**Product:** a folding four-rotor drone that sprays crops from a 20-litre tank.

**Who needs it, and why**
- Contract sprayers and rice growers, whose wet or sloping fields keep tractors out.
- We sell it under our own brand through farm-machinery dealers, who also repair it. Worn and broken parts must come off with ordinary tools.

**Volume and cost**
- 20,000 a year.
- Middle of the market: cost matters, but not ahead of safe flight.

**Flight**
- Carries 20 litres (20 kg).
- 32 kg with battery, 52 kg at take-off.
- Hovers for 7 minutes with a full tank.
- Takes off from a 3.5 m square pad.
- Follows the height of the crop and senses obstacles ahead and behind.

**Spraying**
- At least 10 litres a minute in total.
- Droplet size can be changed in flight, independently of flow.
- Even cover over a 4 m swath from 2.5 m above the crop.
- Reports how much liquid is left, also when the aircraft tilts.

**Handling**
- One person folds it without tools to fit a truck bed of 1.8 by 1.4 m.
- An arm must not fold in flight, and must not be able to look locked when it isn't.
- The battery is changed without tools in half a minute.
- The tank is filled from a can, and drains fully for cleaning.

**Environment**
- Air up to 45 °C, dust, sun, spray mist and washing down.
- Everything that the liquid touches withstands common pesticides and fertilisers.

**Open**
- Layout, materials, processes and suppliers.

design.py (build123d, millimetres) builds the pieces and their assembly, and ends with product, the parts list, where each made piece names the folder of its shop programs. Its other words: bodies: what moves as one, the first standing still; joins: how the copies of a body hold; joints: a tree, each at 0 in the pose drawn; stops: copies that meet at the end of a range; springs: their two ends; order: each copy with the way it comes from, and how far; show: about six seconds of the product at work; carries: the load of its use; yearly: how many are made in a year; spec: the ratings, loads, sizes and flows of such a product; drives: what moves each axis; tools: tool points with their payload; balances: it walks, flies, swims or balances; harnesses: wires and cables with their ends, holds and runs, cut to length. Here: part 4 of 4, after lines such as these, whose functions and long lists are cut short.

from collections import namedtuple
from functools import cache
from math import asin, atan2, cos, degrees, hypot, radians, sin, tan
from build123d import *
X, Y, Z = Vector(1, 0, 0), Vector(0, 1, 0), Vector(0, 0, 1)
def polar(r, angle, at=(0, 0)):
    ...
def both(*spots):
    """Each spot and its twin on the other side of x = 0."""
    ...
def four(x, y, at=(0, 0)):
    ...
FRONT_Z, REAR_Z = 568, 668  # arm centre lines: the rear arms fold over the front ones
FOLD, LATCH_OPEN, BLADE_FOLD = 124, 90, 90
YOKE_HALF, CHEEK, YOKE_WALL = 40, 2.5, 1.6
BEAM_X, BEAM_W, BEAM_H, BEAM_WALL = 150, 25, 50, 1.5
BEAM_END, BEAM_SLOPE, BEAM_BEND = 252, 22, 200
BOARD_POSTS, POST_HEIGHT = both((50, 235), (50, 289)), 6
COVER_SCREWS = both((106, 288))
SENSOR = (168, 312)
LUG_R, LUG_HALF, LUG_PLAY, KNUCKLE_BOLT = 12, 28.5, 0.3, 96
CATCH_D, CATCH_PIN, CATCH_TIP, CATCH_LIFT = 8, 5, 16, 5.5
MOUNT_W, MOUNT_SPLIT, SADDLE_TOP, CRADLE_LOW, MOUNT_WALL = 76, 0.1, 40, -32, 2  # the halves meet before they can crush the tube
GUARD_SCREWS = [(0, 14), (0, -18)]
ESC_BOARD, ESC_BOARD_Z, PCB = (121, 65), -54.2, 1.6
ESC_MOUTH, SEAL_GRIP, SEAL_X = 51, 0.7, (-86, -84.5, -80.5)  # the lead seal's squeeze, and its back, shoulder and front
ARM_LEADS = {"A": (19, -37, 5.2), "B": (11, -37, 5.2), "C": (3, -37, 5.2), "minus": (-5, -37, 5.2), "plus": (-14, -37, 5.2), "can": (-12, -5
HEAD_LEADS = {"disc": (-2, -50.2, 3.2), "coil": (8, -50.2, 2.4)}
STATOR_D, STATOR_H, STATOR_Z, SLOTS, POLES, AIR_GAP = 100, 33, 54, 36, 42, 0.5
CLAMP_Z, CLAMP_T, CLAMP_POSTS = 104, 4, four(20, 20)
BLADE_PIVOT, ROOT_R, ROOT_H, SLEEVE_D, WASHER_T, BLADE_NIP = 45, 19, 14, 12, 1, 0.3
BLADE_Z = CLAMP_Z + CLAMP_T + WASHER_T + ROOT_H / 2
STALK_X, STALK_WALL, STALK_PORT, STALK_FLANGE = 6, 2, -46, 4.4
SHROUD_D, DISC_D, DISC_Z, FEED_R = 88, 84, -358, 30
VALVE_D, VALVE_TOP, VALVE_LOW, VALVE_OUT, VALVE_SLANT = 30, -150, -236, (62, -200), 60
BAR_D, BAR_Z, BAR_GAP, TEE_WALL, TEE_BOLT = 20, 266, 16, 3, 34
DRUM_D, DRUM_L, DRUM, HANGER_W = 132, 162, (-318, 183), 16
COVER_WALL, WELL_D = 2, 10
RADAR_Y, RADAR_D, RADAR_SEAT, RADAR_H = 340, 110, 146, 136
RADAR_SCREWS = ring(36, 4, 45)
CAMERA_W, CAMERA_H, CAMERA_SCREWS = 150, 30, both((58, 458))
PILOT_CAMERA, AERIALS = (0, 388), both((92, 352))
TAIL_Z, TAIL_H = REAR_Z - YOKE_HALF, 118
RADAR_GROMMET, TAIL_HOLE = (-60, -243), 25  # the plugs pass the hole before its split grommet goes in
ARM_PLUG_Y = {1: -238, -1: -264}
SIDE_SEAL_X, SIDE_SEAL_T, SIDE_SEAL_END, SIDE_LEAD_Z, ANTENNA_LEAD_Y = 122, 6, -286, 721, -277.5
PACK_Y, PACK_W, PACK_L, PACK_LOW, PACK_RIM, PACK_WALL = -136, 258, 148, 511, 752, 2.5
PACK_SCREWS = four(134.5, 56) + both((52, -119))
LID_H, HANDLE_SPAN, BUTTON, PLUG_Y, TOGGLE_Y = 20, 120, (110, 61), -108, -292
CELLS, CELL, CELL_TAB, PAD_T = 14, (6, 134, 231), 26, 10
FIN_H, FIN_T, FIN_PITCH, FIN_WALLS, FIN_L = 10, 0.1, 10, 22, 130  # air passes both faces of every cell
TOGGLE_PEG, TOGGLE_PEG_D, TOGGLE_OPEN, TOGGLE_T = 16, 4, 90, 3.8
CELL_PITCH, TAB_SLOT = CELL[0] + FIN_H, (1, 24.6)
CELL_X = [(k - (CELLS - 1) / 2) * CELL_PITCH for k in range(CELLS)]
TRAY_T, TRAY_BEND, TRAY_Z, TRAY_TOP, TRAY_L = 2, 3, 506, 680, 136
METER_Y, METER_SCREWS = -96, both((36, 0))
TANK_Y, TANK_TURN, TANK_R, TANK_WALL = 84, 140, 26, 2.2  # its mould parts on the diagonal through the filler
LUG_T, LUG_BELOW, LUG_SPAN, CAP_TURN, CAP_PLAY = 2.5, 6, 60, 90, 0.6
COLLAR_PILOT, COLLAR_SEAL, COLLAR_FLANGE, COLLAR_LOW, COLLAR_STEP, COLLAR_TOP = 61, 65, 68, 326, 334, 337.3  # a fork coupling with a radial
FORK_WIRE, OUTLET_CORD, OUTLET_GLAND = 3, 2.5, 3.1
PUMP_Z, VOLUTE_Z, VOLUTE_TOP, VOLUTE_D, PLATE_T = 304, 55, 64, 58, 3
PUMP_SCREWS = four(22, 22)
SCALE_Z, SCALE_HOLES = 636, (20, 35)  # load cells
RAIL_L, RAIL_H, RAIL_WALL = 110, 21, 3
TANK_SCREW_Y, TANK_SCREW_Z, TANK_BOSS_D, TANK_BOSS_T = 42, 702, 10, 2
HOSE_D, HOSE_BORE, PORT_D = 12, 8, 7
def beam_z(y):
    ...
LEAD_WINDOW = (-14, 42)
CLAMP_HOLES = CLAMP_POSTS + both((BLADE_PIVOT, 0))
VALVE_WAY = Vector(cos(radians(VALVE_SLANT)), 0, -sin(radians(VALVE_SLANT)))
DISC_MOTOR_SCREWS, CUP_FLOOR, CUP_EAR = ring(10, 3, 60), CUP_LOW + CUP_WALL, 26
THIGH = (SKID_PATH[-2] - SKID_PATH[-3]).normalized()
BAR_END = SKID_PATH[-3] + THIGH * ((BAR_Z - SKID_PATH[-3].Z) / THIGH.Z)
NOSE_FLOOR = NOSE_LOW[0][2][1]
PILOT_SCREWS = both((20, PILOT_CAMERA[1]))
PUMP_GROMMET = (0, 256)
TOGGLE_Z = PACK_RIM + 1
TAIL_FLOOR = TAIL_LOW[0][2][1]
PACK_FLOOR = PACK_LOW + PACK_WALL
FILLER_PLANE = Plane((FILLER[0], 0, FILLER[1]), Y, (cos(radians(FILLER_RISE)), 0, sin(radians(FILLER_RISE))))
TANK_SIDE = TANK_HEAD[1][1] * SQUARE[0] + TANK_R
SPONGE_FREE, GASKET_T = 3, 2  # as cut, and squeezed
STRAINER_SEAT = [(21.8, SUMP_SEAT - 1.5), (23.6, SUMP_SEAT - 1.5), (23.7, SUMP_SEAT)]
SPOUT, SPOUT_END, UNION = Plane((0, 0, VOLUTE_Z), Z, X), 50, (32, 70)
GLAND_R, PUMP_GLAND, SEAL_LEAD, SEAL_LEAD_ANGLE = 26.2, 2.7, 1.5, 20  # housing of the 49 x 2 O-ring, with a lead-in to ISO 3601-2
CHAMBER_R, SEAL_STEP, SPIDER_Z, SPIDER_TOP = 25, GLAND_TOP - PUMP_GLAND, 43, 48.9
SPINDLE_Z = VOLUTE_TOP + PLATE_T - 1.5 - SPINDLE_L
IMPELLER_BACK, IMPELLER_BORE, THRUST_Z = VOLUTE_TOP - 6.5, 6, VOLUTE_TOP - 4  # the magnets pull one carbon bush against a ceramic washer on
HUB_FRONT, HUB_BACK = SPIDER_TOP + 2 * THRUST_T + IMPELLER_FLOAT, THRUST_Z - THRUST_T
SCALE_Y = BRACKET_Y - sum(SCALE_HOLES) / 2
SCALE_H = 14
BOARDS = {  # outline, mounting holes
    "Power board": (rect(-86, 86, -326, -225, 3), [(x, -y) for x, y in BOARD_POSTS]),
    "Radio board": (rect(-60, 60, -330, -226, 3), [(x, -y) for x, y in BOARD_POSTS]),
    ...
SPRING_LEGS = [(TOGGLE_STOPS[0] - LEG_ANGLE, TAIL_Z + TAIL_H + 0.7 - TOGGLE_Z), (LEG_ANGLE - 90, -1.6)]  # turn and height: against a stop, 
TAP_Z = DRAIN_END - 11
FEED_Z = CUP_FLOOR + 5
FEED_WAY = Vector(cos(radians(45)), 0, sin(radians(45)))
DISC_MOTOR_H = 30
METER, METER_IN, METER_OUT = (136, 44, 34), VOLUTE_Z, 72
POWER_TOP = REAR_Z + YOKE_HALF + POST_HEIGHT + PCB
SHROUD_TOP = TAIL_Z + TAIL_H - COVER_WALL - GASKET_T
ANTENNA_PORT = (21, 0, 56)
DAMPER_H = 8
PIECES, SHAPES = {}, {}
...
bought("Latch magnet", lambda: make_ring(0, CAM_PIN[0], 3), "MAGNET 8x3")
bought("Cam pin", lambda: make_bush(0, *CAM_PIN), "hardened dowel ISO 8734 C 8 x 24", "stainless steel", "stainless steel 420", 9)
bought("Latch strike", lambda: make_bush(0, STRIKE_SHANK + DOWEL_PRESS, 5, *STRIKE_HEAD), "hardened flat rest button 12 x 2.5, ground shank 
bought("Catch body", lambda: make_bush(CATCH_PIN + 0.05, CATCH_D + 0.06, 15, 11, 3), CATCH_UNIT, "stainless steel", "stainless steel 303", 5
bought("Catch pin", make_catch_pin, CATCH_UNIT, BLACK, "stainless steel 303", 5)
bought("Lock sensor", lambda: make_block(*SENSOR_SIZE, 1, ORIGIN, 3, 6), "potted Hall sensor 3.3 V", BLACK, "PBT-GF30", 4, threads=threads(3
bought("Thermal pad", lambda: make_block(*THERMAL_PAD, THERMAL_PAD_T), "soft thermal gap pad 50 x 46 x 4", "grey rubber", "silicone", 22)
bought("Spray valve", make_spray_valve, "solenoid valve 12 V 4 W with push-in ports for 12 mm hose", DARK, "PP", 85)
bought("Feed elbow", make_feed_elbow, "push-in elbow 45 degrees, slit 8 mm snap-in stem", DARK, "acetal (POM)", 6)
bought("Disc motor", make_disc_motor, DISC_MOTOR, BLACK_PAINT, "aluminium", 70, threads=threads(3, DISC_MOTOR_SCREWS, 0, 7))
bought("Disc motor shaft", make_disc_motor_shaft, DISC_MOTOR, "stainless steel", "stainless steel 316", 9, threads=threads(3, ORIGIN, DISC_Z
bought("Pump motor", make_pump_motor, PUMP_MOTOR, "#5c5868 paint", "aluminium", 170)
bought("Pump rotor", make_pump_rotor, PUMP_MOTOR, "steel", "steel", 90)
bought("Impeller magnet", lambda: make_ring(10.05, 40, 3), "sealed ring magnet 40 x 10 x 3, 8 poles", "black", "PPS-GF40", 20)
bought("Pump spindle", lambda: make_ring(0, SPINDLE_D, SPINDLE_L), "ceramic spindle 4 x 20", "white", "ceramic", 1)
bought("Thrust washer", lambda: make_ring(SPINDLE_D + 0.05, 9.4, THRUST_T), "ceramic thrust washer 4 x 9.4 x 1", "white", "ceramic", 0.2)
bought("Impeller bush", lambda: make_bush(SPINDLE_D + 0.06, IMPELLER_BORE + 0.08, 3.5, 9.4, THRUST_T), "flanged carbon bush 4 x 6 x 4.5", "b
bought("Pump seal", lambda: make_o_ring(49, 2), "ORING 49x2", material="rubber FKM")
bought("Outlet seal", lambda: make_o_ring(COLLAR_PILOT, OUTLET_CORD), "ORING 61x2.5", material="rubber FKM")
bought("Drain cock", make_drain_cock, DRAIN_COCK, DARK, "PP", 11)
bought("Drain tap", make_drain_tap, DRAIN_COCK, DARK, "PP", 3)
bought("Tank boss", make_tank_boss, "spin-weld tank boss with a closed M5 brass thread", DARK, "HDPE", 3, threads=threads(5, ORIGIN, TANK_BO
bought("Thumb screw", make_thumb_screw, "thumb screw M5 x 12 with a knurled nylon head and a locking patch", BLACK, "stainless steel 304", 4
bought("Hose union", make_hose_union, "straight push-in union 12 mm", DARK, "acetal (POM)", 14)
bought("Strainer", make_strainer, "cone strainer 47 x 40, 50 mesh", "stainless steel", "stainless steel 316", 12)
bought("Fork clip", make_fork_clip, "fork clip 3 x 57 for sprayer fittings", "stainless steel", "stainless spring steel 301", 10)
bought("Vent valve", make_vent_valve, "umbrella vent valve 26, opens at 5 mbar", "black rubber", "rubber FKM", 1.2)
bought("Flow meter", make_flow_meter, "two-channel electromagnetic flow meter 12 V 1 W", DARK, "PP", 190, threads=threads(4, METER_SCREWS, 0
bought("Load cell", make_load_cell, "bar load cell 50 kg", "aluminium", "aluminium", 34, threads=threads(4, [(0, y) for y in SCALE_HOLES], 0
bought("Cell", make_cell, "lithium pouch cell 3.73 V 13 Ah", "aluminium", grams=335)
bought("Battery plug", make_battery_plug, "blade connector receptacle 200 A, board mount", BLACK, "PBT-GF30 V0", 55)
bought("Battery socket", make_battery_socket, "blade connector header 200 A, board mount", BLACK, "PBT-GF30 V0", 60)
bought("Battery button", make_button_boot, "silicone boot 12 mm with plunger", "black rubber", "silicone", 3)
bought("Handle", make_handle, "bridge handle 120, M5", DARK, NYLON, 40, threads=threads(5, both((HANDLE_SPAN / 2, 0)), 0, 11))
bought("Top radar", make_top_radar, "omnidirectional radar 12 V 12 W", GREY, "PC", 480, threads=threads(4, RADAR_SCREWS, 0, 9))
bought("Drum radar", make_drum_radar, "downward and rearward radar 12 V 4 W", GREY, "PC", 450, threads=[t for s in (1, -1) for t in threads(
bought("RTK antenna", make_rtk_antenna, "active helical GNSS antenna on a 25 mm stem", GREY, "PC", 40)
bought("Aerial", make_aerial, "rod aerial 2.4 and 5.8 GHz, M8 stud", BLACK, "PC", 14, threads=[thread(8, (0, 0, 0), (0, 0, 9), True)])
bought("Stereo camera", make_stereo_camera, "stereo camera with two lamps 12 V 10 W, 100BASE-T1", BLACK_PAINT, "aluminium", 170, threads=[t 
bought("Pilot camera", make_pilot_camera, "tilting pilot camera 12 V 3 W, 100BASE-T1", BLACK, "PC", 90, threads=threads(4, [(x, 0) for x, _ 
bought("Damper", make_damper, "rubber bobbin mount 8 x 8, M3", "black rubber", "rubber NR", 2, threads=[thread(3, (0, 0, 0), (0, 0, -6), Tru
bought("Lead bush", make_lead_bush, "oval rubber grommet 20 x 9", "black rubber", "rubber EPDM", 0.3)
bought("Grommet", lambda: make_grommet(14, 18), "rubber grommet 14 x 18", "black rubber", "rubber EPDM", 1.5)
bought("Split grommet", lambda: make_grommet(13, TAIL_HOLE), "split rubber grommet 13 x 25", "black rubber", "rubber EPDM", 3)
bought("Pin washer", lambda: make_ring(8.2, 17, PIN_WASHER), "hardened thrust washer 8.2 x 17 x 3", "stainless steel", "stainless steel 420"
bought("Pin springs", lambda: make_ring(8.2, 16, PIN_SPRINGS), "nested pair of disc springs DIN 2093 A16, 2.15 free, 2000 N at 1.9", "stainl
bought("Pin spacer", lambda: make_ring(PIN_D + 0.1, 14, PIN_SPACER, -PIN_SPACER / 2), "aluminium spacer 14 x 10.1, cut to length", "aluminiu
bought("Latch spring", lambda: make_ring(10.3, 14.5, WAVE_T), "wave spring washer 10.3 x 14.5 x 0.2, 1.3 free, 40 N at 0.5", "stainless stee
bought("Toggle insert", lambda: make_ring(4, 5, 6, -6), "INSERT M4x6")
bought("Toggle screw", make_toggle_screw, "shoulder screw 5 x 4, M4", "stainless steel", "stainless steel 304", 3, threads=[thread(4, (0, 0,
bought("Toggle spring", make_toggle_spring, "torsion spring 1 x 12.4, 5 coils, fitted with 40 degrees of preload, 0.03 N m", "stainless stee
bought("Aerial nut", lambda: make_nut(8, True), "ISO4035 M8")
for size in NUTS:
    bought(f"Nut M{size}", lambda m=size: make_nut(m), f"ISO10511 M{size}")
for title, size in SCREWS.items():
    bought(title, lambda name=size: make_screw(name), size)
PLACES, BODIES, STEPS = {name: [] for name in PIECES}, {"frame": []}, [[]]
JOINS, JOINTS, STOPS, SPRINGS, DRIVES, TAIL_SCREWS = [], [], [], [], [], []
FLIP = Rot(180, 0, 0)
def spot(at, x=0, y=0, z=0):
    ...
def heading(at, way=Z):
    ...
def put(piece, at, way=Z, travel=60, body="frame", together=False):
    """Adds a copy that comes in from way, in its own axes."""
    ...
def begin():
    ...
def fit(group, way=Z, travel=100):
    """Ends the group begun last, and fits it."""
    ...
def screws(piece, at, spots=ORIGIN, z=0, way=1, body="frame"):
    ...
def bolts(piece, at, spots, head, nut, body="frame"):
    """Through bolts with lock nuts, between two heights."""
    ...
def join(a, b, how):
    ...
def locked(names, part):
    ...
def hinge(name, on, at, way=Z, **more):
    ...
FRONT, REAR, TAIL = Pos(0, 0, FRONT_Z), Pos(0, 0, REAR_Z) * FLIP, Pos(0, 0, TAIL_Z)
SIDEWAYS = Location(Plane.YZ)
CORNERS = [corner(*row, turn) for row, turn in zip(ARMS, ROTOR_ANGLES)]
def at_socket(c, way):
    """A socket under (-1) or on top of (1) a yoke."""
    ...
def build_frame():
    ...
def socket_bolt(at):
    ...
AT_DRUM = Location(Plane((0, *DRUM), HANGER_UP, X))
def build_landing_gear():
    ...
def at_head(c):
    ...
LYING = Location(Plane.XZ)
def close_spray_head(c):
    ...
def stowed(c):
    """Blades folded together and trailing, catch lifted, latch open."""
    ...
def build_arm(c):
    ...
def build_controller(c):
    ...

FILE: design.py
def build_propeller(c):
    rotor, hub, low = c.name + " rotor", c.tip * Rot(0, 0, c.turn), CLAMP_Z + CLAMP_T
    top = low + ROOT_H + 2 * WASHER_T
    begin()
    put("Blade clamp", hub * Pos(0, 0, CLAMP_Z), body=rotor)
    sleeves = [put("Clamp spacer" if p in CLAMP_POSTS else "Blade sleeve", hub * Pos(*p, low), body=rotor, together=k > 0) for k, p in enumerate(CLAMP_HOLES)]
    for k, posts in ((1, (0, 2)), (2, (3, 1))):
        name, pivot = f"{c.name} blade {k}", hub * Rot(0, 0, 180 * (k - 1)) * Pos(BLADE_PIVOT, 0, BLADE_Z)
        put("Blade washer", pivot * Pos(0, 0, -ROOT_H / 2 - WASHER_T), body=rotor)
        hand = "CCW" if c.hand > 0 else "CW"
        begin()
        spar, blade = (put(f"{hand} {shot}", pivot, body=name) for shot in ("spar", "blade"))
        join(blade, spar, "overmould")
        fit(name, heading(pivot), 60)
        washer = put("Blade washer", pivot * Pos(0, 0, ROOT_H / 2), body=rotor)
        hinge(name, rotor, pivot, range=[-BLADE_FOLD, BLADE_FOLD], holds_by=[washer, blade])
        STOPS.extend({"joint": name, "at": s * BLADE_FOLD, "between": [blade, sleeves[post]]} for s, post in zip((1, -1), posts))
    put("Blade clamp", hub * Pos(0, 0, top), body=rotor)
    bolts("Blade bolt", hub, CLAMP_HOLES[4:], top + CLAMP_T, CLAMP_Z, rotor)
    fit(c.name + " propeller", heading(hub))
    locked(screws("Clamp screw", hub, CLAMP_POSTS, top + CLAMP_T, body=rotor), f"Bell cap-{CORNERS.index(c) + 1}")


def build_boards():
    post = YOKE_HALF + POST_HEIGHT
    for k, p in enumerate(BOARD_POSTS):
        put("Damper", FRONT * Pos(*p, post), Z, 20, together=k > 0)
    for name, at in (("Flight board", Pos(0, 0, FRONT_Z + post + DAMPER_H)), ("Spray board", Pos(0, 0, FRONT_Z - post) * Rot(0, 180, 0)),
                     ("Power board", Pos(0, 0, REAR_Z + post)), ("Radio board", Pos(0, 0, REAR_Z - post) * Rot(0, 180, 0))):
        put(name, at)
        screws("Board screw", at, BOARDS[name][1], PCB)
    join(put("Battery socket", Pos(0, PACK_Y + PLUG_Y, POWER_TOP)), "Power board-1", "solder")
    join(put("Socket gasket", Pos(0, PACK_Y + PLUG_Y, SHROUD_TOP)), "Battery socket-1", "glue")
    for s in (1, -1):
        join(put("Side seal", Pos(s * (SIDE_SEAL_X + SIDE_SEAL_T / 2) - SIDE_SEAL_T / 2, 0) * SIDEWAYS, Y), "Outer yoke-2", "glue")
    for c in CORNERS[2:]:
        put("RTK antenna", at_socket(c, 1))
        socket_bolt(at_socket(c, 1))


AT_TANK = Pos(0, TANK_Y) * Rot(0, 0, TANK_TURN)
AT_FILLER = AT_TANK * Location(FILLER_PLANE)


def at_pump(side):
    return Location(Plane((0, TANK_Y, PUMP_Z), -Y, X * side))


def build_tank():
    at = Pos(0, TANK_Y, PUMP_Z)
    begin()
    tank = put("Tank", AT_TANK)
    sides = [Location(Plane((x, y, TANK_SCREW_Z), z_dir=X * x)) for x, y in four(TANK_SIDE, TANK_SCREW_Y, (0, TANK_Y))]
    for side in sides:
        join(put("Tank boss", side, Z, 20), tank, "weld")
    join(put("Outlet collar", Pos(0, TANK_Y), -Z, 20), tank, "weld")  # socket fusion, which sizes the blown neck
    put("Outlet seal", Pos(0, TANK_Y, COLLAR_LOW + OUTLET_GLAND / 2), -Z, 20)
    begin()
    sump = put("Sump", at)
    for side, name in ((1, "right pump"), (-1, "left pump")):
        pump = at_pump(side)
        volute = put("Pump volute", pump)
        join(volute, sump, "weld")  # an ultrasonic shear joint, drawn as welded
        begin()
        plate = put("Pump plate", pump)
        join(put("Pump spindle", pump * Pos(0, 0, SPINDLE_Z), -Z, 20), plate, "press")
        put("Pump seal", pump * Pos(0, 0, SEAL_STEP + PUMP_GLAND / 2), -Z, 20)
        put("Thrust washer", pump * Pos(0, 0, THRUST_Z), -Z, 20)
        begin()
        impeller = put("Impeller", pump, body=name)
        for seat in (Pos(0, 0, HUB_BACK), Pos(0, 0, HUB_FRONT) * FLIP):
            join(put("Impeller bush", pump * seat, Z, 15, name), impeller, "press")
        magnet = put("Impeller magnet", pump * Pos(0, 0, IMPELLER_BACK), Z, 10, name)
        join(magnet, impeller, "glue")
        fit(name + " impeller", heading(pump, -Z), 30)
        put("Thrust washer", pump * Pos(0, 0, SPIDER_TOP), -Z, 20)
        fit(name + " plate", heading(pump), 40)
        face = pump * Pos(0, 0, VOLUTE_TOP + PLATE_T)
        motor = [put("Pump motor", face), put("Pump rotor", face, body=name, together=True)]
        join(motor[1], magnet, "magnet")  # coupled through the plate without touching
        screws("Pump screw", face, PUMP_SCREWS, 4)
        join(put("Hose union", pump * Location(SPOUT), Z, 25), volute, "press")  # a toothed collet and an O-ring grip the stem
        hinge(name, "frame", face)
        DRIVES.append({"joint": name, "by": motor, "rated": 0.1, "peak": 0.2, "speed": 54000, "brake": False})
    join(put("Strainer", at * Pos(0, 0, STRAINER_SEAT[0][1])), sump, "press")
    cock = [put("Drain cock", at, -Z, 25), put("Drain tap", at, body="drain", together=True)]
    join(cock[0], sump, "press")  # a toothed collet and an O-ring grip the stem
    hinge("drain", "frame", at * Pos(0, 0, TAP_Z), X, range=[0, 90], holds_by=cock)
    fit("pumps", -Z)
    join(put("Fork clip", at, Y), sump, "clamp")  # its legs spring against their holes
    fit("tank", Z, 560)
    for side in sides:
        put("Thumb screw", side * Pos(0, 0, TANK_BOSS_T + RAIL_WALL), Z, 15)
    begin()
    cap = put("Filler cap", AT_FILLER, body="cap")
    gasket = put("Cap gasket", AT_FILLER * Pos(0, 0, GASKET_T - SPONGE_FREE), -Z, 30, "cap")
    join(put("Vent valve", AT_FILLER * Pos(0, 0, GASKET_T), -Z, 20, "cap"), cap, "snap")
    fit("cap", heading(AT_FILLER))
    STEPS[-1][-1]["turn"] = {"at": spot(AT_FILLER), "axis": heading(AT_FILLER), "angle": CAP_TURN}
    hinge("cap", "frame", AT_FILLER, range=[0, CAP_TURN], holds_by=[gasket, tank])
    STOPS.extend({"joint": "cap", "at": turn, "between": [cap, tank]} for turn in (0, CAP_TURN))


def build_covers():
    for c in CORNERS:
        for way, piece in ((1, "Right guard"), (-1, "Left guard")):
            put(piece, c.tip * LYING, Z * way, 80, c.name + " arm")
            screws("Screw M3x8", c.tip * LYING, GUARD_SCREWS, way * (MOUNT_W / 2 + 2), way, c.name + " arm")
    put("Tail bottom", TAIL, -Z, 40)
    TAIL_SCREWS.extend(screws("Screw M4x10", REAR, COVER_SCREWS, YOKE_HALF + COVER_WALL))
    put("Split grommet", TAIL * Pos(*RADAR_GROMMET, TAIL_FLOOR), -Z, 10)
    floor = FRONT * Pos(0, 0, NOSE_FLOOR)
    begin()
    put("Nose bottom", FRONT)
    put("Grommet", floor * Pos(*PUMP_GROMMET), -Z, 10)
    put("Pilot camera", floor * Pos(*PILOT_CAMERA), -Z)
    screws("Screw M4x10", floor, PILOT_SCREWS, COVER_WALL)
    for p in AERIALS:
        put("Aerial", floor * Pos(*p), -Z, 20)
        put("Aerial nut", floor * Pos(*p, COVER_WALL), Z, 130)
    put("Stereo camera", FRONT)
    screws("Screw M4x10", FRONT, CAMERA_SCREWS, -CAMERA_H / 2 - COVER_WALL, -1)
    fit("nose bottom", -Z, 45)
    screws("Screw M4x10", FRONT, COVER_SCREWS, -YOKE_HALF - COVER_WALL, -1)
    begin()
    put("Nose top", FRONT)
    put("Top radar", FRONT * Pos(0, RADAR_Y, RADAR_SEAT))
    screws("Screw M4x10", FRONT * Pos(0, RADAR_Y), RADAR_SCREWS, RADAR_SEAT - 3, -1)
    fit("nose top")
    screws("Screw M4x10", FRONT, COVER_SCREWS, YOKE_HALF + COVER_WALL)
    screws("Screw M4x10", FRONT, CAMERA_SCREWS, CAMERA_H / 2 + COVER_WALL)
    begin()
    join(put("Tail top", TAIL), put("Toggle insert", Pos(0, TOGGLE_Y, TOGGLE_Z)), "press")  # knurled and set by heat
    fit("tail top", Z, 170)
    screws("Screw M4x10", REAR, COVER_SCREWS, -YOKE_HALF - COVER_WALL, -1)


def build_battery():
    at = Pos(0, PACK_Y)
    begin()
    case = put("Battery case", at, body="battery")
    begin()
    middle, top = PACK_FLOOR + CELL[2] / 2, PACK_FLOOR + CELL[2]
    fin = lambda x: put("Cell fin", at * Location(Plane((x + CELL[0] / 2, -FIN_L / 2, middle + (FIN_WALLS - 1) * FIN_PITCH / 2), -Z, X)), Z, 20, "battery")
    cells, fins = [], [fin(CELL_X[0] - CELL_PITCH)]
    for x in CELL_X:
        cells.append(put("Cell", at * Pos(x, 0, PACK_FLOOR), X, 20, "battery"))
        fins.append(fin(x))
        for beside in fins[-2:]:
            join(beside, cells[-1], "glue")  # double-sided PET film, which insulates pouch from fin
    for turn, end in ((0, -1), (180, 0)):
        side = at * Rot(0, 0, turn)
        join(put("Cell pad", side * Pos(CELL_X[-1] + CELL[0] / 2 + FIN_H, 0, middle) * SIDEWAYS, Z, 20, "battery"), fins[end], "glue")
        join(put("Edge pad", side * Pos(0, -CELL[1] / 2, top - 14) * LYING, Z, 20, "battery"), cells[end], "glue")
    join(put("Tab seal", at * Pos(0, 0, top), Z, 20, "battery"), cells[0], "glue")  # self-adhesive, like the pads
    board = put("Battery board", at * Pos(0, 0, PACK_RIM), body="battery")
    plug = put("Battery plug", at * Pos(0, PLUG_Y, PACK_RIM), -Z, 20, "battery")
    for part in (*cells, plug):
        join(part, board, "solder")
    fit("cells", Z, 260)
    begin()
    lid = put("Battery lid", at, body="battery")
    put("Handle", at * Pos(0, 0, PACK_RIM + LID_H), body="battery")
    screws("Handle screw", at, both((HANDLE_SPAN / 2, 0)), PACK_RIM + LID_H - PACK_WALL, -1, "battery")
    join(put("Battery button", at * Pos(*BUTTON, PACK_RIM + LID_H), Z, 20, "battery"), lid, "snap")
    fit("battery lid")
    for part in (lid, plug):
        join(case, part, "glue")  # a formed-in-place silicone gasket
    screws("Lid screw", at, PACK_SCREWS, PACK_RIM - PACK_WALL, -1, "battery")
    fit("battery", Z, 340)
    JOINTS.append({"name": "battery", "type": "slide", "on": "frame", "moves": "battery", "at": spot(at, z=PACK_LOW), "axis": list(Z), "range": [0, 340], "comes_out": True, "holds_by": "hand", "after": {"toggle": TOGGLE_OPEN}})  # it drops home by its weight
    STOPS.append({"joint": "battery", "at": 0, "between": [case, "Battery tray-1"]})
    pivot = Pos(0, TOGGLE_Y, TOGGLE_Z)
    spring = put("Toggle spring", pivot)
    toggle = put("Battery toggle", pivot, body="toggle")
    put("Toggle screw", pivot, Z, 14)
    hinge("toggle", "frame", pivot, range=[0, TOGGLE_OPEN])
    STOPS.extend({"joint": "toggle", "at": turn, "between": [toggle, "Tail top-1"]} for turn in (0, TOGGLE_OPEN))
    fixed, moving = (spot(pivot, *polar(TOGGLE_PEG + 2, turn), z) for turn, z in SPRING_LEGS)
    SPRINGS.append({"copy": spring, "from": ["frame", fixed], "to": ["toggle", moving]})


build_frame()
build_landing_gear()
build_boards()
for each in CORNERS:
    build_arm(each)
    if each.fore < 0:
        close_spray_head(each)
    build_controller(each)
build_covers()
build_tank()
for each in CORNERS:
    build_propeller(each)
build_battery()


# ================================================================ wiring
# +BAT   14 cells, 52.2 V, 110 A in a loaded hover. The battery board fuses it (8 x 25 A) and switches it both ways; it reaches the power board by the blade connector.
#        Each arm takes 25 to 27 A by an XT90 plug and two 10 AWG leads, which are soldered to its controller board. That limits the current to 80 A, and drives the stator by three more.
#        The rear controller boards also feed the disc motor (+HEAD, 1.9 A behind a 3 A fuse) and switch the spray valve (+COIL, 12 V, 0.33 A).
# +PUMP  +BAT behind a 5 A fuse, 2.3 A, through the spray board to both pump motors, whose drivers take a speed signal.
# +CORE  12 V for the flight and radio boards alone, 0.65 A, from a converter of its own on the power board. +DRUM is the like for the drum radar.
# +12V   5 A converter on the power board, 2.2 A: top radar, cameras, lamps and flow meter, each behind a resettable fuse.
# CAN    joins the flight board to the battery, the four controllers, the spray and radio boards and the radars. Each camera has an Ethernet pair to the link module.
# The load cells go to the spray board, the lock sensors to the flight and radio boards. There is no stop button: the radio link stops the motors.
HARNESSES = []
HOSE = {"kind": f"black PU hose {HOSE_D}x{HOSE_BORE}", "d": HOSE_D}
FREE = {  # free length of each stretch of a harness, in turn
    "right front arm": [38, 49, 38, 45, 13.2, 45, 1235, 68, 69, 230, 19.2, 100],
    "right front motor": [135, 31, 105, 32, 88, 35, 70],
    "right front lock": [180],
    "left front arm": [38, 49, 38, 45, 13.2, 45, 1240, 68, 69, 230, 19.2, 100],
    "left front motor": [135, 31, 105, 32, 88, 35, 70],
    "left front lock": [180],
    "left rear arm": [38, 49, 38, 45, 13.2, 45, 1170, 81, 19.2, 100],
    "left rear motor": [135, 31, 105, 32, 88, 35, 70],
    "left rear lock": [180],
    "left rear spray head": [13.2, 45, 13.2, 46, 115, 41, 228],
    "left rear pump hose": [230],
    "left rear arm hose": [134, 1245],
    "left rear feed hose": [128],
    "right rear arm": [38, 49, 38, 45, 13.2, 45, 1170, 81, 19.2, 100],
    "right rear motor": [135, 31, 105, 32, 88, 35, 70],
    "right rear lock": [180],
    "right rear spray head": [13.2, 45, 13.2, 46, 115, 41, 228],
    "right rear pump hose": [230],
    "right rear arm hose": [134, 1232],
    "right rear feed hose": [128],
    "nose link": [462, 205, 87, 94, 265],
    "flight link": [235],
    "radio link": [185],
    "top radar": [145],
    "stereo camera": [175],
    "pilot camera": [255],
    "drum radar": [505, 95, 110, 125],
    "right load cell": [305],
    "right aerial": [255],
    "right antenna": [310],
    "left load cell": [305],
    "left aerial": [250],
    "left antenna": [310],
    "pumps": [50, 175, 360, 55, 185, 55, 185],
}


def harness(name, after, ends, runs, holds=None, **contents):
    """Each run is a list of ends, holds and points on the way, or such a list with its cover."""
    lengths, laid = iter(FREE.get(name, ())), []
    for run in runs:
        way, cover = run if isinstance(run, tuple) else (run, None)
        via = [item for stop in way[:-1] for item in ((stop, next(lengths, 0)) if isinstance(stop, str) else (list(stop),))] + way[-1:]
        laid.append({"via": via, "cover": cover} if cover else via)
    HARNESSES.append({"name": name, "after": after, "ends": ends, "holds": holds or {}, "runs": laid, **contents})


def on_board(board, ref, copy=1, **more):
    return {"board": f"{board} board-{copy}", "ref": ref, "keyed": "label", **more}


def on_unit(copy, at, point, out, by="lead", **more):
    return {"on": copy, "by": by, "at": spot(at, *point), "out": heading(at, out), **more}


def through(point, along, tie=None):
    return {"at": list(point), "along": list(along), **({"tie": tie} if tie else {})}


def clipped(point, along, on):
    return {**through(point, along), "by": "tape", "on": on}


def sealed(c, *leads):
    """Holds in the controller's lead seal, which is slid home along the leads as the case is closed."""
    seal = f"{'Front' if c.fore > 0 else 'Rear'} lead seal-{CORNERS.index(c) % 2 + 1}"
    return {lead + " seal": {**through(spot(c.tip, (SEAL_X[0] + SEAL_X[2]) / 2, *(ARM_LEADS | HEAD_LEADS)[lead][:2]), heading(c.tip, X)), "by": seal, "after": f"@{c.name} controller"} for lead in leads}


def on_beam(side, x, y, below, held=through):
    return held((side * x, y, beam_z(y) - below), (0, *polar(1, -BEAM_SLOPE)), f"Side beam-{1 if side > 0 else 2}")


def on_leg(z):
    middle = BAR_END + THIGH * ((z - BAR_Z) / THIGH.Z)
    return through((16 - middle.X, middle.Y, z), (-THIGH.X, THIGH.Y, THIGH.Z), "Left skid-1")


def cable(a, b, *cores, mm2=0.14):
    """A thin-walled jacketed lead; each core is (net, colour, amps). CAN, Ethernet and bridge signals run in twisted pairs."""
    kind = f"{len(cores)}x{mm2} {'cable' if len(cores) % 2 else 'twisted pair cable'}"
    d = round(0.8 + 3.4 * (len(cores) * mm2) ** 0.5, 1)
    return [{"kind": kind, "d": d, "from": a, "to": b, "cores": [[net, str(pin), str(pin), colour, amps] for pin, (net, colour, amps) in enumerate(cores, 1)]}]


def supply(rail, amps, colour="red"):
    return [(rail, colour, amps), ("GND", "black", amps)]


def video(k):
    return [(f"ETH{k}P", "green", 0.01), (f"ETH{k}N", "white", 0.01)]


CAN = [("CANH", "white", 0.05), ("CANL", "blue", 0.05)]
NOSE_BUS = supply("+12V", 2.2) + supply("+CORE", 0.5, "yellow") + CAN


def wire_arm(k, c):
    s, after, tip = c.side, f"@{c.name} latch", lambda *p: spot(c.tip, *p)
    knuckle, inboard = lambda *p: spot(c.knuckle, *p), -12 * c.hand
    ends = {"supply": on_board("Power", f"J{1 + k}"), "bus": on_board("Power", f"J{5 + k}"),
            "minus": on_board("Controller", "J1", k), "plus": on_board("Controller", "J7", k), "can": on_board("Controller", "J2", k, fitted_in_place=True)}
    holds = {"tip": through(tip(-42, -22, -47), heading(c.tip, X)), **sealed(c, "minus", "plus", "can"),
             "tail": {**through((s * (SIDE_SEAL_X + SIDE_SEAL_T / 2), ARM_PLUG_Y[c.fore], SIDE_LEAD_Z), X), "by": f"Side seal-{1 if s > 0 else 2}"}}
    way = ["tip", tip(8, -28, -48), tip(50, -18, -38), tip(68, -4, -14), tip(52, inboard, 6), tip(0, inboard, 6), tip(-350, inboard, -8),
           knuckle(KNUCKLE_BOLT, -12, 0), knuckle(45, -12, 0), knuckle(24, -32, 0), knuckle(14, -58, 0)]
    if c.fore > 0:
        holds.update(t1=on_beam(s, 169, 60, 6), t2=on_beam(s, 169, 0, 0), t3=on_beam(s, 169, -63.5, 0, clipped))
        way += [(s * 190, 160, 560), "t1", "t2", "t3", (s * 181, -100, 660), (s * 186, -140, 682), (s * 180, -174, 702), (s * 162, -204, 724), "tail"]
    else:
        holds.update(t1=clipped((s * 188, -227, 748), (s, 0.3, 0), f"Leg socket-{4 if s < 0 else 6}"))
        way += [(s * 224, -205, 690), (s * 222, -204, 730), "t1", (s * 158, -244, 734), "tail"]
    harness(c.name + " arm", after, ends, [*([lead, lead + " seal", "tip"] for lead in ("minus", "plus", "can")), (way, "braid"), ["tail", "supply"], ["tail", (s * 80, ARM_PLUG_Y[c.fore] - 4, 735), "bus"]], holds,
            wires=[["GND", "supply.1", "minus.1", "AWG10 silicone black", 27], ["+BAT", "supply.2", "plus.1", "AWG10 silicone red", 27]], cables=cable("bus", "can", *CAN))

    ends = {"stator": on_unit(f"Stator-{k}", c.tip, (*LEAD_WINDOW, STATOR_Z - 3), -Z, row=heading(c.tip, X), pitch=5.5), **{p: on_board("Controller", f"J{4 + i}", k) for i, p in enumerate("ABC")}}
    runs = [["stator", tip(-15, 46, 5), tip(-20, 46, -26), tip(-36, 34, -44), "mouth"], *(["mouth", p + " seal", tip(-125, ARM_LEADS[p][0], -37), p] for p in "ABC")]
    harness(c.name + " motor", after, ends, runs, {"mouth": through(tip(-54, 19, -42), heading(c.tip, Vector(1, 0.6))), **sealed(c, *"ABC")},
            wires=[[p, f"{p}.1", f"stator.{i}", "AWG10 silicone black", 37] for i, p in enumerate("ABC", 1)])

    board, ref = ("Flight", f"J{4 + k}") if c.fore > 0 else ("Radio", "J3" if s > 0 else "J4")
    lock = on_unit(f"Lock sensor-{k}", c.end, (s * (SENSOR[0] - SENSOR_SIZE[0] / 2), SENSOR[1], CHEEK + 3.5 - YOKE_HALF), X * -s)
    way = [(s * 110, 312, 545), (s * 80, 312, 630)] if c.fore > 0 else [(s * 110, -312, 690), (s * 76, -312, 606)]
    harness(c.name + " lock", after, {"lock": lock, "board": on_board(board, ref)}, [["lock", *way, "board"]],
            cables=cable("board", "lock", *supply(f"HALL{int(s < 0)}", 0.01), (f"LOCK{int(s < 0)}", "yellow", 0.01)))


def wire_spray_head(k, c):
    s, n, head, tip = c.side, k - 2, at_head(c), lambda *p: spot(c.tip, *p)
    inside, knuckle, valve = lambda *p: spot(head, *p), lambda *p: spot(c.knuckle, *p), f"Spray valve-{n}"
    ends = {"disc": on_board("Controller", "J3", k, fitted_in_place=True), "coil": on_board("Controller", "J8", k, fitted_in_place=True),
            "valve": on_unit(valve, head, (-11, 0, VALVE_TOP - 14), Z), "motor": on_unit(f"Disc motor-{n}", head, (0, 0, CUP_FLOOR + DISC_MOTOR_H), Z, "JST PH 3", row=heading(head, Y))}
    runs = [*([lead, lead + " seal", "port"] for lead in HEAD_LEADS), ["port", inside(-17, 0, STALK_PORT), inside(-11, 0, -70), "y"],
            ["y", "valve"], ["y", inside(-19, 0, -175), inside(-19, 0, -235), inside(-4, 0, -275), "motor"]]
    harness(c.name + " spray head", f"@{c.name} latch", ends, runs, {"y": through(inside(-11, 0, -125), heading(head)), "port": through(tip(-40, 0, STALK_PORT), heading(head, X)), **sealed(c, *HEAD_LEADS)},
            cables=cable("disc", "motor", *supply("+HEAD", 1.9), ("DISC", "white", 0.01), mm2=0.2) + cable("coil", "valve", ("+COIL", "orange", 0.33), ("VALVE", "brown", 0.33)))

    meter, pump = Pos(0, METER_Y, TRAY_Z), at_pump(s)
    hoses = {
        "pump hose": (on_unit(f"Hose union-{1 if s > 0 else 2}", pump, (UNION[1], 0, VOLUTE_Z), X, "fitting"), on_unit("Flow meter-1", meter, (s * METER_IN, 0, -METER[2] - 14), -Z, "fitting"),
                      [(s * METER_IN, -46, 316), (s * METER_IN, -90, 380)]),
        "arm hose": (on_unit("Flow meter-1", meter, (s * METER_OUT, 0, -20), X * s, "fitting"), on_unit(valve, head, (0, 0, VALVE_TOP), Z, "fitting"),
                     [(s * 120, -93, 487), (s * 144, -84, 510), "t", (s * 182, -106, 616), (s * 204, -170, 662), knuckle(6, -50, s * 10), knuckle(20, -12, s * 8), knuckle(56, 10, 0), knuckle(KNUCKLE_BOLT, 13, 0),
                      tip(-350, 10 * c.hand, 4), tip(-60, 6 * c.hand, 13), inside(-12, 0, -4), inside(2, 0, -55)]),
        "feed hose": (on_unit(valve, head, (VALVE_OUT[0] + 2, 0, VALVE_OUT[1]), VALVE_WAY, "fitting"), on_unit(f"Feed elbow-{n}", head, Vector(FEED_R, 0, FEED_Z + 6) + FEED_WAY * 20, FEED_WAY, "fitting"),
                      [inside(76, 0, -252)])}
    for name, (a, b, way) in hoses.items():
        holds = {"t": through((s * 144.5, -79, 556), Z, "Battery tray-1")} if "t" in way else None
        harness(f"{c.name} {name}", f"@{c.name} latch" if holds else "@tank", {"a": a, "b": b}, [["a", *way, "b"]], holds, cables=[{**HOSE, "from": "a", "to": "b"}])

def wire_body():
    frame, boards, floor = Pos(), "Battery socket-1", FRONT_Z + NOSE_FLOOR
    grommet = (*RADAR_GROMMET, TAIL_Z + TAIL_FLOOR)
    way = ["power", (-72, -322, 736), (-76, -340, 700), (-76, -334, 625), (-66, -262, 580), Vector(grommet) - X * 2, (-80, -244, 506), (-160, -254, 496), "leg", (-174, -232, 578), (-160, -180, 612), "t0", "t1", "t2",
           (-144, 156, 526), (-132, 204, 512), (-112, 234, 506), (-70, 258, 492), "spray"]
    holds = {"leg": on_leg(540), **{f"t{k}": on_beam(-1, BEAM_X, y, 30.5, clipped) for k, y in enumerate((-90, -10, 76))}}
    harness("nose link", TAIL_SCREWS[0], {"power": on_board("Power", "J10"), "spray": on_board("Spray", "J1")}, [way], holds,
            cables=cable("power", "spray", *supply("+PUMP", 2.3, "orange"), *NOSE_BUS, mm2=0.25))
    links = {
        "flight link": (boards, on_board("Spray", "J2"), on_board("Flight", "J1"), [(0, 322, 496), (0, 342, 570), (0, 328, 648)], NOSE_BUS),
        "radio link": (boards, on_board("Power", "J11"), on_board("Radio", "J1"), [(62, -328, 735), (46, -344, 670), (20, -336, 604)], supply("+CORE", 0.2) + CAN),
        "top radar": ("@nose bottom", on_board("Flight", "J2"), on_unit("Top radar-1", FRONT, (0, RADAR_Y, RADAR_SEAT), -Z, "JST PH 4", row=list(X)), [(-30, 330, 660), (-16, 356, 670)], supply("+RADAR", 1) + CAN),
        "stereo camera": ("@nose bottom", on_board("Flight", "J3"), on_unit("Stereo camera-1", FRONT, (0, 446, 0), -Y, "JST PH 4", row=list(X)), [(20, 330, 646), (12, 390, 590)], supply("+STEREO", 0.8) + video(0)),
        "pilot camera": ("@nose bottom", on_board("Flight", "J4"), on_unit("Pilot camera-1", frame, (*PILOT_CAMERA, floor), Z), [(34, 330, 646), (26, 372, 560)], supply("+PILOT", 0.25) + video(1)),
        "drum radar": (TAIL_SCREWS[0], on_board("Power", "J12"), on_unit("Drum radar-1", AT_DRUM, (0, 0, -DRUM_L / 2), -Z),
                       [(-52, -330, 736), (-64, -342, 700), (-67, -336, 625), (-57, -262, 580), Vector(grommet) + X * 3.5, (-70, -250, 500), (-170, -272, 456), "t1", "t2", (-206, -326, 280), "t3", (-112, -320, 215)], supply("+DRUM", 0.35) + CAN)}
    ties = {"t1": on_leg(410), "t2": on_leg(325), "t3": through((-160, BAR_END.Y + 13, BAR_Z), X, "Cross bar-1")}
    for name, (after, a, b, way, cores) in links.items():
        harness(name, after, {"a": a, "b": b}, [["a", *way, "b"]], ties if name == "drum radar" else None, cables=cable("a", "b", *cores, mm2=0.25 if name == "flight link" else 0.14))

    ends = {"meter": on_unit("Flow meter-1", frame, (0, METER_Y, TRAY_Z - METER[2]), -Z, "M8 4", after="@tank"), "flow": on_board("Spray", "J7")}
    holds = {"inside": through((*PUMP_GROMMET, floor + 24), Z), "below": through((0, 170, 335), (0, 1, 0.4))}
    runs = [["flow", "inside"], (["inside", (*PUMP_GROMMET, floor - 10), (0, 220, 372), "below"], "braid"), ["below", (36, 110, 332), (36, 56, 332), (10, -40, 335), (0, -90, 385), "meter"]]
    leads = cable("flow", "meter", *supply("+METER", 0.1), ("FLOW0", "yellow", 0.01), ("FLOW1", "green", 0.01))
    for k, (s, side) in enumerate(((1, "right"), (-1, "left"))):
        ends.update({f"out{k}": on_board("Spray", f"J{3 + k}"), f"pump{k}": on_unit(f"Pump motor-{k + 1}", frame, (s * 118, TANK_Y + 26.8, PUMP_Z), Y, "M8 3", after="@tank", keyed="label")})
        runs += [[f"out{k}", "inside"], ["below", (s * 40, 160, 322), (s * 84, 196, 308), f"pump{k}"]]
        leads += cable(f"out{k}", f"pump{k}", ("+PUMP", "red", 1.2), ("GND", "black", 1.2), (f"SPEED{k}", "white", 0.01), mm2=0.34)
        cell = on_unit(f"Load cell-{k + 1}", frame, (s * BEAM_X, SCALE_Y + 42, SCALE_Z + SCALE_H / 2), Y)
        way = ["cell", (s * 144, 146, 624), (s * 132, 150, 590), (s * 132, 156, 535), (s * 128, 200, 518), (s * 110, 228, 514), (s * 56, 230, 496), "board"]
        harness(side + " load cell", boards, {"cell": cell, "board": on_board("Spray", f"J{5 + k}")}, [way],
                cables=cable("board", "cell", ("+3V3", "red", 0.01), ("GND", "black", 0.01), (f"CELL{k}P", "green", 0.01), (f"CELL{k}N", "white", 0.01)))
        mast = at_socket(CORNERS[3 - k], 1)
        for name, after, a, b, way in (
                ("aerial", "@nose bottom", {**on_board("Flight", f"J{7 + k}"), "exit": [s, 0, 0]}, on_unit(f"Aerial-{k + 1}", frame, (*AERIALS[k], floor + 9), Z), [(s * 70, 296, 632), (s * 88, 335, 590)]),
                ("antenna", "@right rear latch", {**on_board("Radio", f"J{5 + k}"), "exit": [s, 0, 0]}, on_unit(f"RTK antenna-{2 - k}", mast, ANTENNA_PORT, X),
                 [(s * 70, -324, 620), (s * 92, -332, 700), (s * 93, -300, 724), (s * 94, -283, 724), *((s * x, ANTENNA_LEAD_Y, SIDE_LEAD_Z) for x in (104, 125, 140)), (s * 158, -262, 756)])):
            harness(f"{side} {name}", after, {"a": a, "b": b}, [["a", *way, "b"]], cables=[{"kind": "coax", "d": 1.4, "from": "a", "to": "b"}])
    harness("pumps", "@nose bottom", ends, runs, holds, cables=leads)


for number, each in enumerate(CORNERS, 1):
    wire_arm(number, each)
    if each.fore < 0:
        wire_spray_head(number, each)
wire_body()


# From the filler's neck through the tank, the strainer and the sump to the spout of each pump.
FLOWS = [{"of": "water", "bar": 1, "in": spot(AT_FILLER, z=-15), "out": spot(at_pump(s), SPOUT_END - 2, 0, VOLUTE_Z)} for s in (1, -1)]


def running(turns):
    return {d["joint"]: 360 * turns for d in DRIVES}


def folded(corners, angle=FOLD):
    return {c.name + " arm": angle for c in corners}


STOWED = {joint: value + running(6).get(joint, 0) for c in CORNERS for joint, value in stowed(c).items()}


def copies(name):
    shape = SHAPES[name]()
    return [at * shape for at in PLACES[name]]


if __name__ == "__main__":
    assembly = Compound(children=[
        *copies("Inner yoke"),  # Inner yoke
        *copies("Outer yoke"),  # Outer yoke
        *copies("Side beam"),  # Side beam
        *copies("Cross member"),  # Cross member
        *copies("Knuckle"),  # Knuckle
        *copies("Hinge pin"),  # Hinge pin
        *copies("Arm latch"),  # Arm latch
        *copies("Latch eccentric"),  # Latch eccentric
        *copies("Motor saddle"),  # Motor saddle
        *copies("Motor cradle"),  # Motor cradle
        *copies("Controller case"),  # Controller case
        *copies("Front lead seal"),  # Front lead seal
        *copies("Rear lead seal"),  # Rear lead seal
        *copies("Right guard"),  # Right guard
        *copies("Left guard"),  # Left guard
        *copies("Motor base"),  # Motor base
        *copies("Bell cap"),  # Bell cap
        *copies("Motor shaft"),  # Motor shaft
        *copies("Blade clamp"),  # Blade clamp
        *copies("Blade washer"),  # Blade washer
        *copies("CCW spar"),  # CCW spar
        *copies("CW spar"),  # CW spar
        *copies("CCW blade"),  # CCW blade
        *copies("CW blade"),  # CW blade
        *copies("Right stalk"),  # Right stalk
        *copies("Left stalk"),  # Left stalk
        *copies("Spray cup"),  # Spray cup
        *copies("Feed ring"),  # Feed ring
        *copies("Spray disc"),  # Spray disc
        *copies("Right skid"),  # Right skid
        *copies("Left skid"),  # Left skid
        *copies("Cross bar"),  # Cross bar
        *copies("Leg socket"),  # Leg socket
        *copies("Right bar clamp"),  # Right bar clamp
        *copies("Left bar clamp"),  # Left bar clamp
        *copies("Foot shell"),  # Foot shell
        *copies("Radar hanger"),  # Radar hanger
        *copies("Nose top"),  # Nose top
        *copies("Nose bottom"),  # Nose bottom
        *copies("Tail top"),  # Tail top
        *copies("Tail bottom"),  # Tail bottom
        *copies("Side seal"),  # Side seal
        *copies("Socket gasket"),  # Socket gasket
        *copies("Battery tray"),  # Battery tray
        *copies("Battery case"),  # Battery case
        *copies("Battery lid"),  # Battery lid
        *copies("Battery toggle"),  # Battery toggle
        *copies("Cell pad"),  # Cell pad
        *copies("Edge pad"),  # Edge pad
        *copies("Tab seal"),  # Tab seal
        *copies("Cell fin"),  # Cell fin
        *copies("Tank"),  # Tank
        *copies("Filler cap"),  # Filler cap
        *copies("Cap gasket"),  # Cap gasket
        *copies("Outlet collar"),  # Outlet collar
        *copies("Sump"),  # Sump
        *copies("Pump volute"),  # Pump volute
        *copies("Pump plate"),  # Pump plate
        *copies("Impeller"),  # Impeller
        *copies("Scale bracket"),  # Scale bracket
        *copies("Tank rail"),  # Tank rail
        *copies("Power board"),  # Power board
        *copies("Radio board"),  # Radio board
        *copies("Flight board"),  # Flight board
        *copies("Spray board"),  # Spray board
        *copies("Controller board"),  # Controller board
        *copies("Battery board"),  # Battery board
        *copies("Right front arm tube"),  # Right front arm tube
        *copies("Left front arm tube"),  # Left front arm tube
        *copies("Left rear arm tube"),  # Left rear arm tube
        *copies("Right rear arm tube"),  # Right rear arm tube
        *copies("Tube bush"),  # Tube bush
        *copies("Stator"),  # Stator
        *copies("Magnet ring"),  # Magnet ring
        *copies("Bearing inner"),  # Bearing inner
        *copies("Bearing outer"),  # Bearing outer
        *copies("Bearing spacer"),  # Bearing spacer
        *copies("Bearing spring"),  # Bearing spring
        *copies("Shaft retainer"),  # Shaft retainer
        *copies("Hinge bush"),  # Hinge bush
        *copies("Blade sleeve"),  # Blade sleeve
        *copies("Clamp spacer"),  # Clamp spacer
        *copies("Beam sleeve"),  # Beam sleeve
        *copies("Yoke sleeve"),  # Yoke sleeve
        *copies("Ring dowel"),  # Ring dowel
        *copies("Latch magnet"),  # Latch magnet
        *copies("Cam pin"),  # Cam pin
        *copies("Latch strike"),  # Latch strike
        *copies("Catch body"),  # Catch body
        *copies("Catch pin"),  # Catch pin
        *copies("Lock sensor"),  # Lock sensor
        *copies("Thermal pad"),  # Thermal pad
        *copies("Spray valve"),  # Spray valve
        *copies("Feed elbow"),  # Feed elbow
        *copies("Disc motor"),  # Disc motor
        *copies("Disc motor shaft"),  # Disc motor shaft
        *copies("Pump motor"),  # Pump motor
        *copies("Pump rotor"),  # Pump rotor
        *copies("Impeller magnet"),  # Impeller magnet
        *copies("Pump spindle"),  # Pump spindle
        *copies("Thrust washer"),  # Thrust washer
        *copies("Impeller bush"),  # Impeller bush
        *copies("Pump seal"),  # Pump seal
        *copies("Outlet seal"),  # Outlet seal
        *copies("Drain cock"),  # Drain cock
        *copies("Drain tap"),  # Drain tap
        *copies("Tank boss"),  # Tank boss
        *copies("Thumb screw"),  # Thumb screw
        *copies("Hose union"),  # Hose union
        *copies("Strainer"),  # Strainer
        *copies("Fork clip"),  # Fork clip
        *copies("Vent valve"),  # Vent valve
        *copies("Flow meter"),  # Flow meter
        *copies("Load cell"),  # Load cell
        *copies("Cell"),  # Cell
        *copies("Battery plug"),  # Battery plug
        *copies("Battery socket"),  # Battery socket
        *copies("Battery button"),  # Battery button
        *copies("Handle"),  # Handle
        *copies("Top radar"),  # Top radar
        *copies("Drum radar"),  # Drum radar
        *copies("RTK antenna"),  # RTK antenna
        *copies("Aerial"),  # Aerial
        *copies("Stereo camera"),  # Stereo camera
        *copies("Pilot camera"),  # Pilot camera
        *copies("Damper"),  # Damper
        *copies("Lead bush"),  # Lead bush
        *copies("Grommet"),  # Grommet
        *copies("Split grommet"),  # Split grommet
        *copies("Pin washer"),  # Pin washer
        *copies("Pin springs"),  # Pin springs
        *copies("Pin spacer"),  # Pin spacer
        *copies("Latch spring"),  # Latch spring
        *copies("Toggle insert"),  # Toggle insert
        *copies("Toggle screw"),  # Toggle screw
        *copies("Toggle spring"),  # Toggle spring
        *copies("Aerial nut"),  # Aerial nut
        *copies("Nut M3"),  # Nut M3
        *copies("Nut M4"),  # Nut M4
        *copies("Nut M5"),  # Nut M5
        *copies("Nut M6"),  # Nut M6
        *copies("Nut M8"),  # Nut M8
        *copies("Yoke bolt"),  # Yoke bolt
        *copies("Socket bolt"),  # Socket bolt
        *copies("Beam screw"),  # Beam screw
        *copies("Cross bolt"),  # Cross bolt
        *copies("Knuckle bolt"),  # Knuckle bolt
        *copies("Latch bolt"),  # Latch bolt
        *copies("Mount screw"),  # Mount screw
        *copies("Clamp screw"),  # Clamp screw
        *copies("Blade bolt"),  # Blade bolt
        *copies("Shaft screw"),  # Shaft screw
        *copies("Handle screw"),  # Handle screw
        *copies("Bar bolt"),  # Bar bolt
        *copies("Rail screw"),  # Rail screw
        *copies("Screw M4x14"),  # Screw M4x14
        *copies("Screw M4x10"),  # Screw M4x10
        *copies("Cup bolt"),  # Cup bolt
        *copies("Stalk screw"),  # Stalk screw
        *copies("Screw M3x16"),  # Screw M3x16
        *copies("Screw M3x8"),  # Screw M3x8
        *copies("Board screw"),  # Board screw
        *copies("Lid screw"),  # Lid screw
        *copies("Pump screw"),  # Pump screw
    ])

product = {
    "name": "Agricultural spraying drone, 20 litres",
    "yearly": 20000,
    "pieces": PIECES,
    "bodies": BODIES,
    "joins": JOINS,
    "joints": sorted(JOINTS, key=lambda joint: (joint["on"] != "frame", "rotor" in joint["on"])),
    "stops": STOPS,
    "springs": SPRINGS,
    "drives": DRIVES,
    "harnesses": HARNESSES,
    "order": STEPS[0],
    "balances": True,
    "tools": [{"on": "Tank-1", "at": [0, TANK_Y, 600], "payload_kg": 20}],
    "carries": [{"on": ["Tank-1"], "newtons": 196}],
    "spec": {"grams": 32000, "volts": 52.2, "watts": 5800, "flows": FLOWS},
    "show": [
        {"move": running(6), "seconds": 3.5, "steady": True},
        {"move": {c.name + " catch": CATCH_LIFT for c in CORNERS}, "seconds": 0.2},
        {"move": STOWED, "seconds": 1},
        {"move": folded(CORNERS[:1]), "seconds": 0.7},  # the right side one step ahead of the left, so that the weight stays over the skids
        {"move": folded(CORNERS[1::2]), "seconds": 0.7},
        {"move": folded(CORNERS[2:3]), "seconds": 0.7},
    ],
}
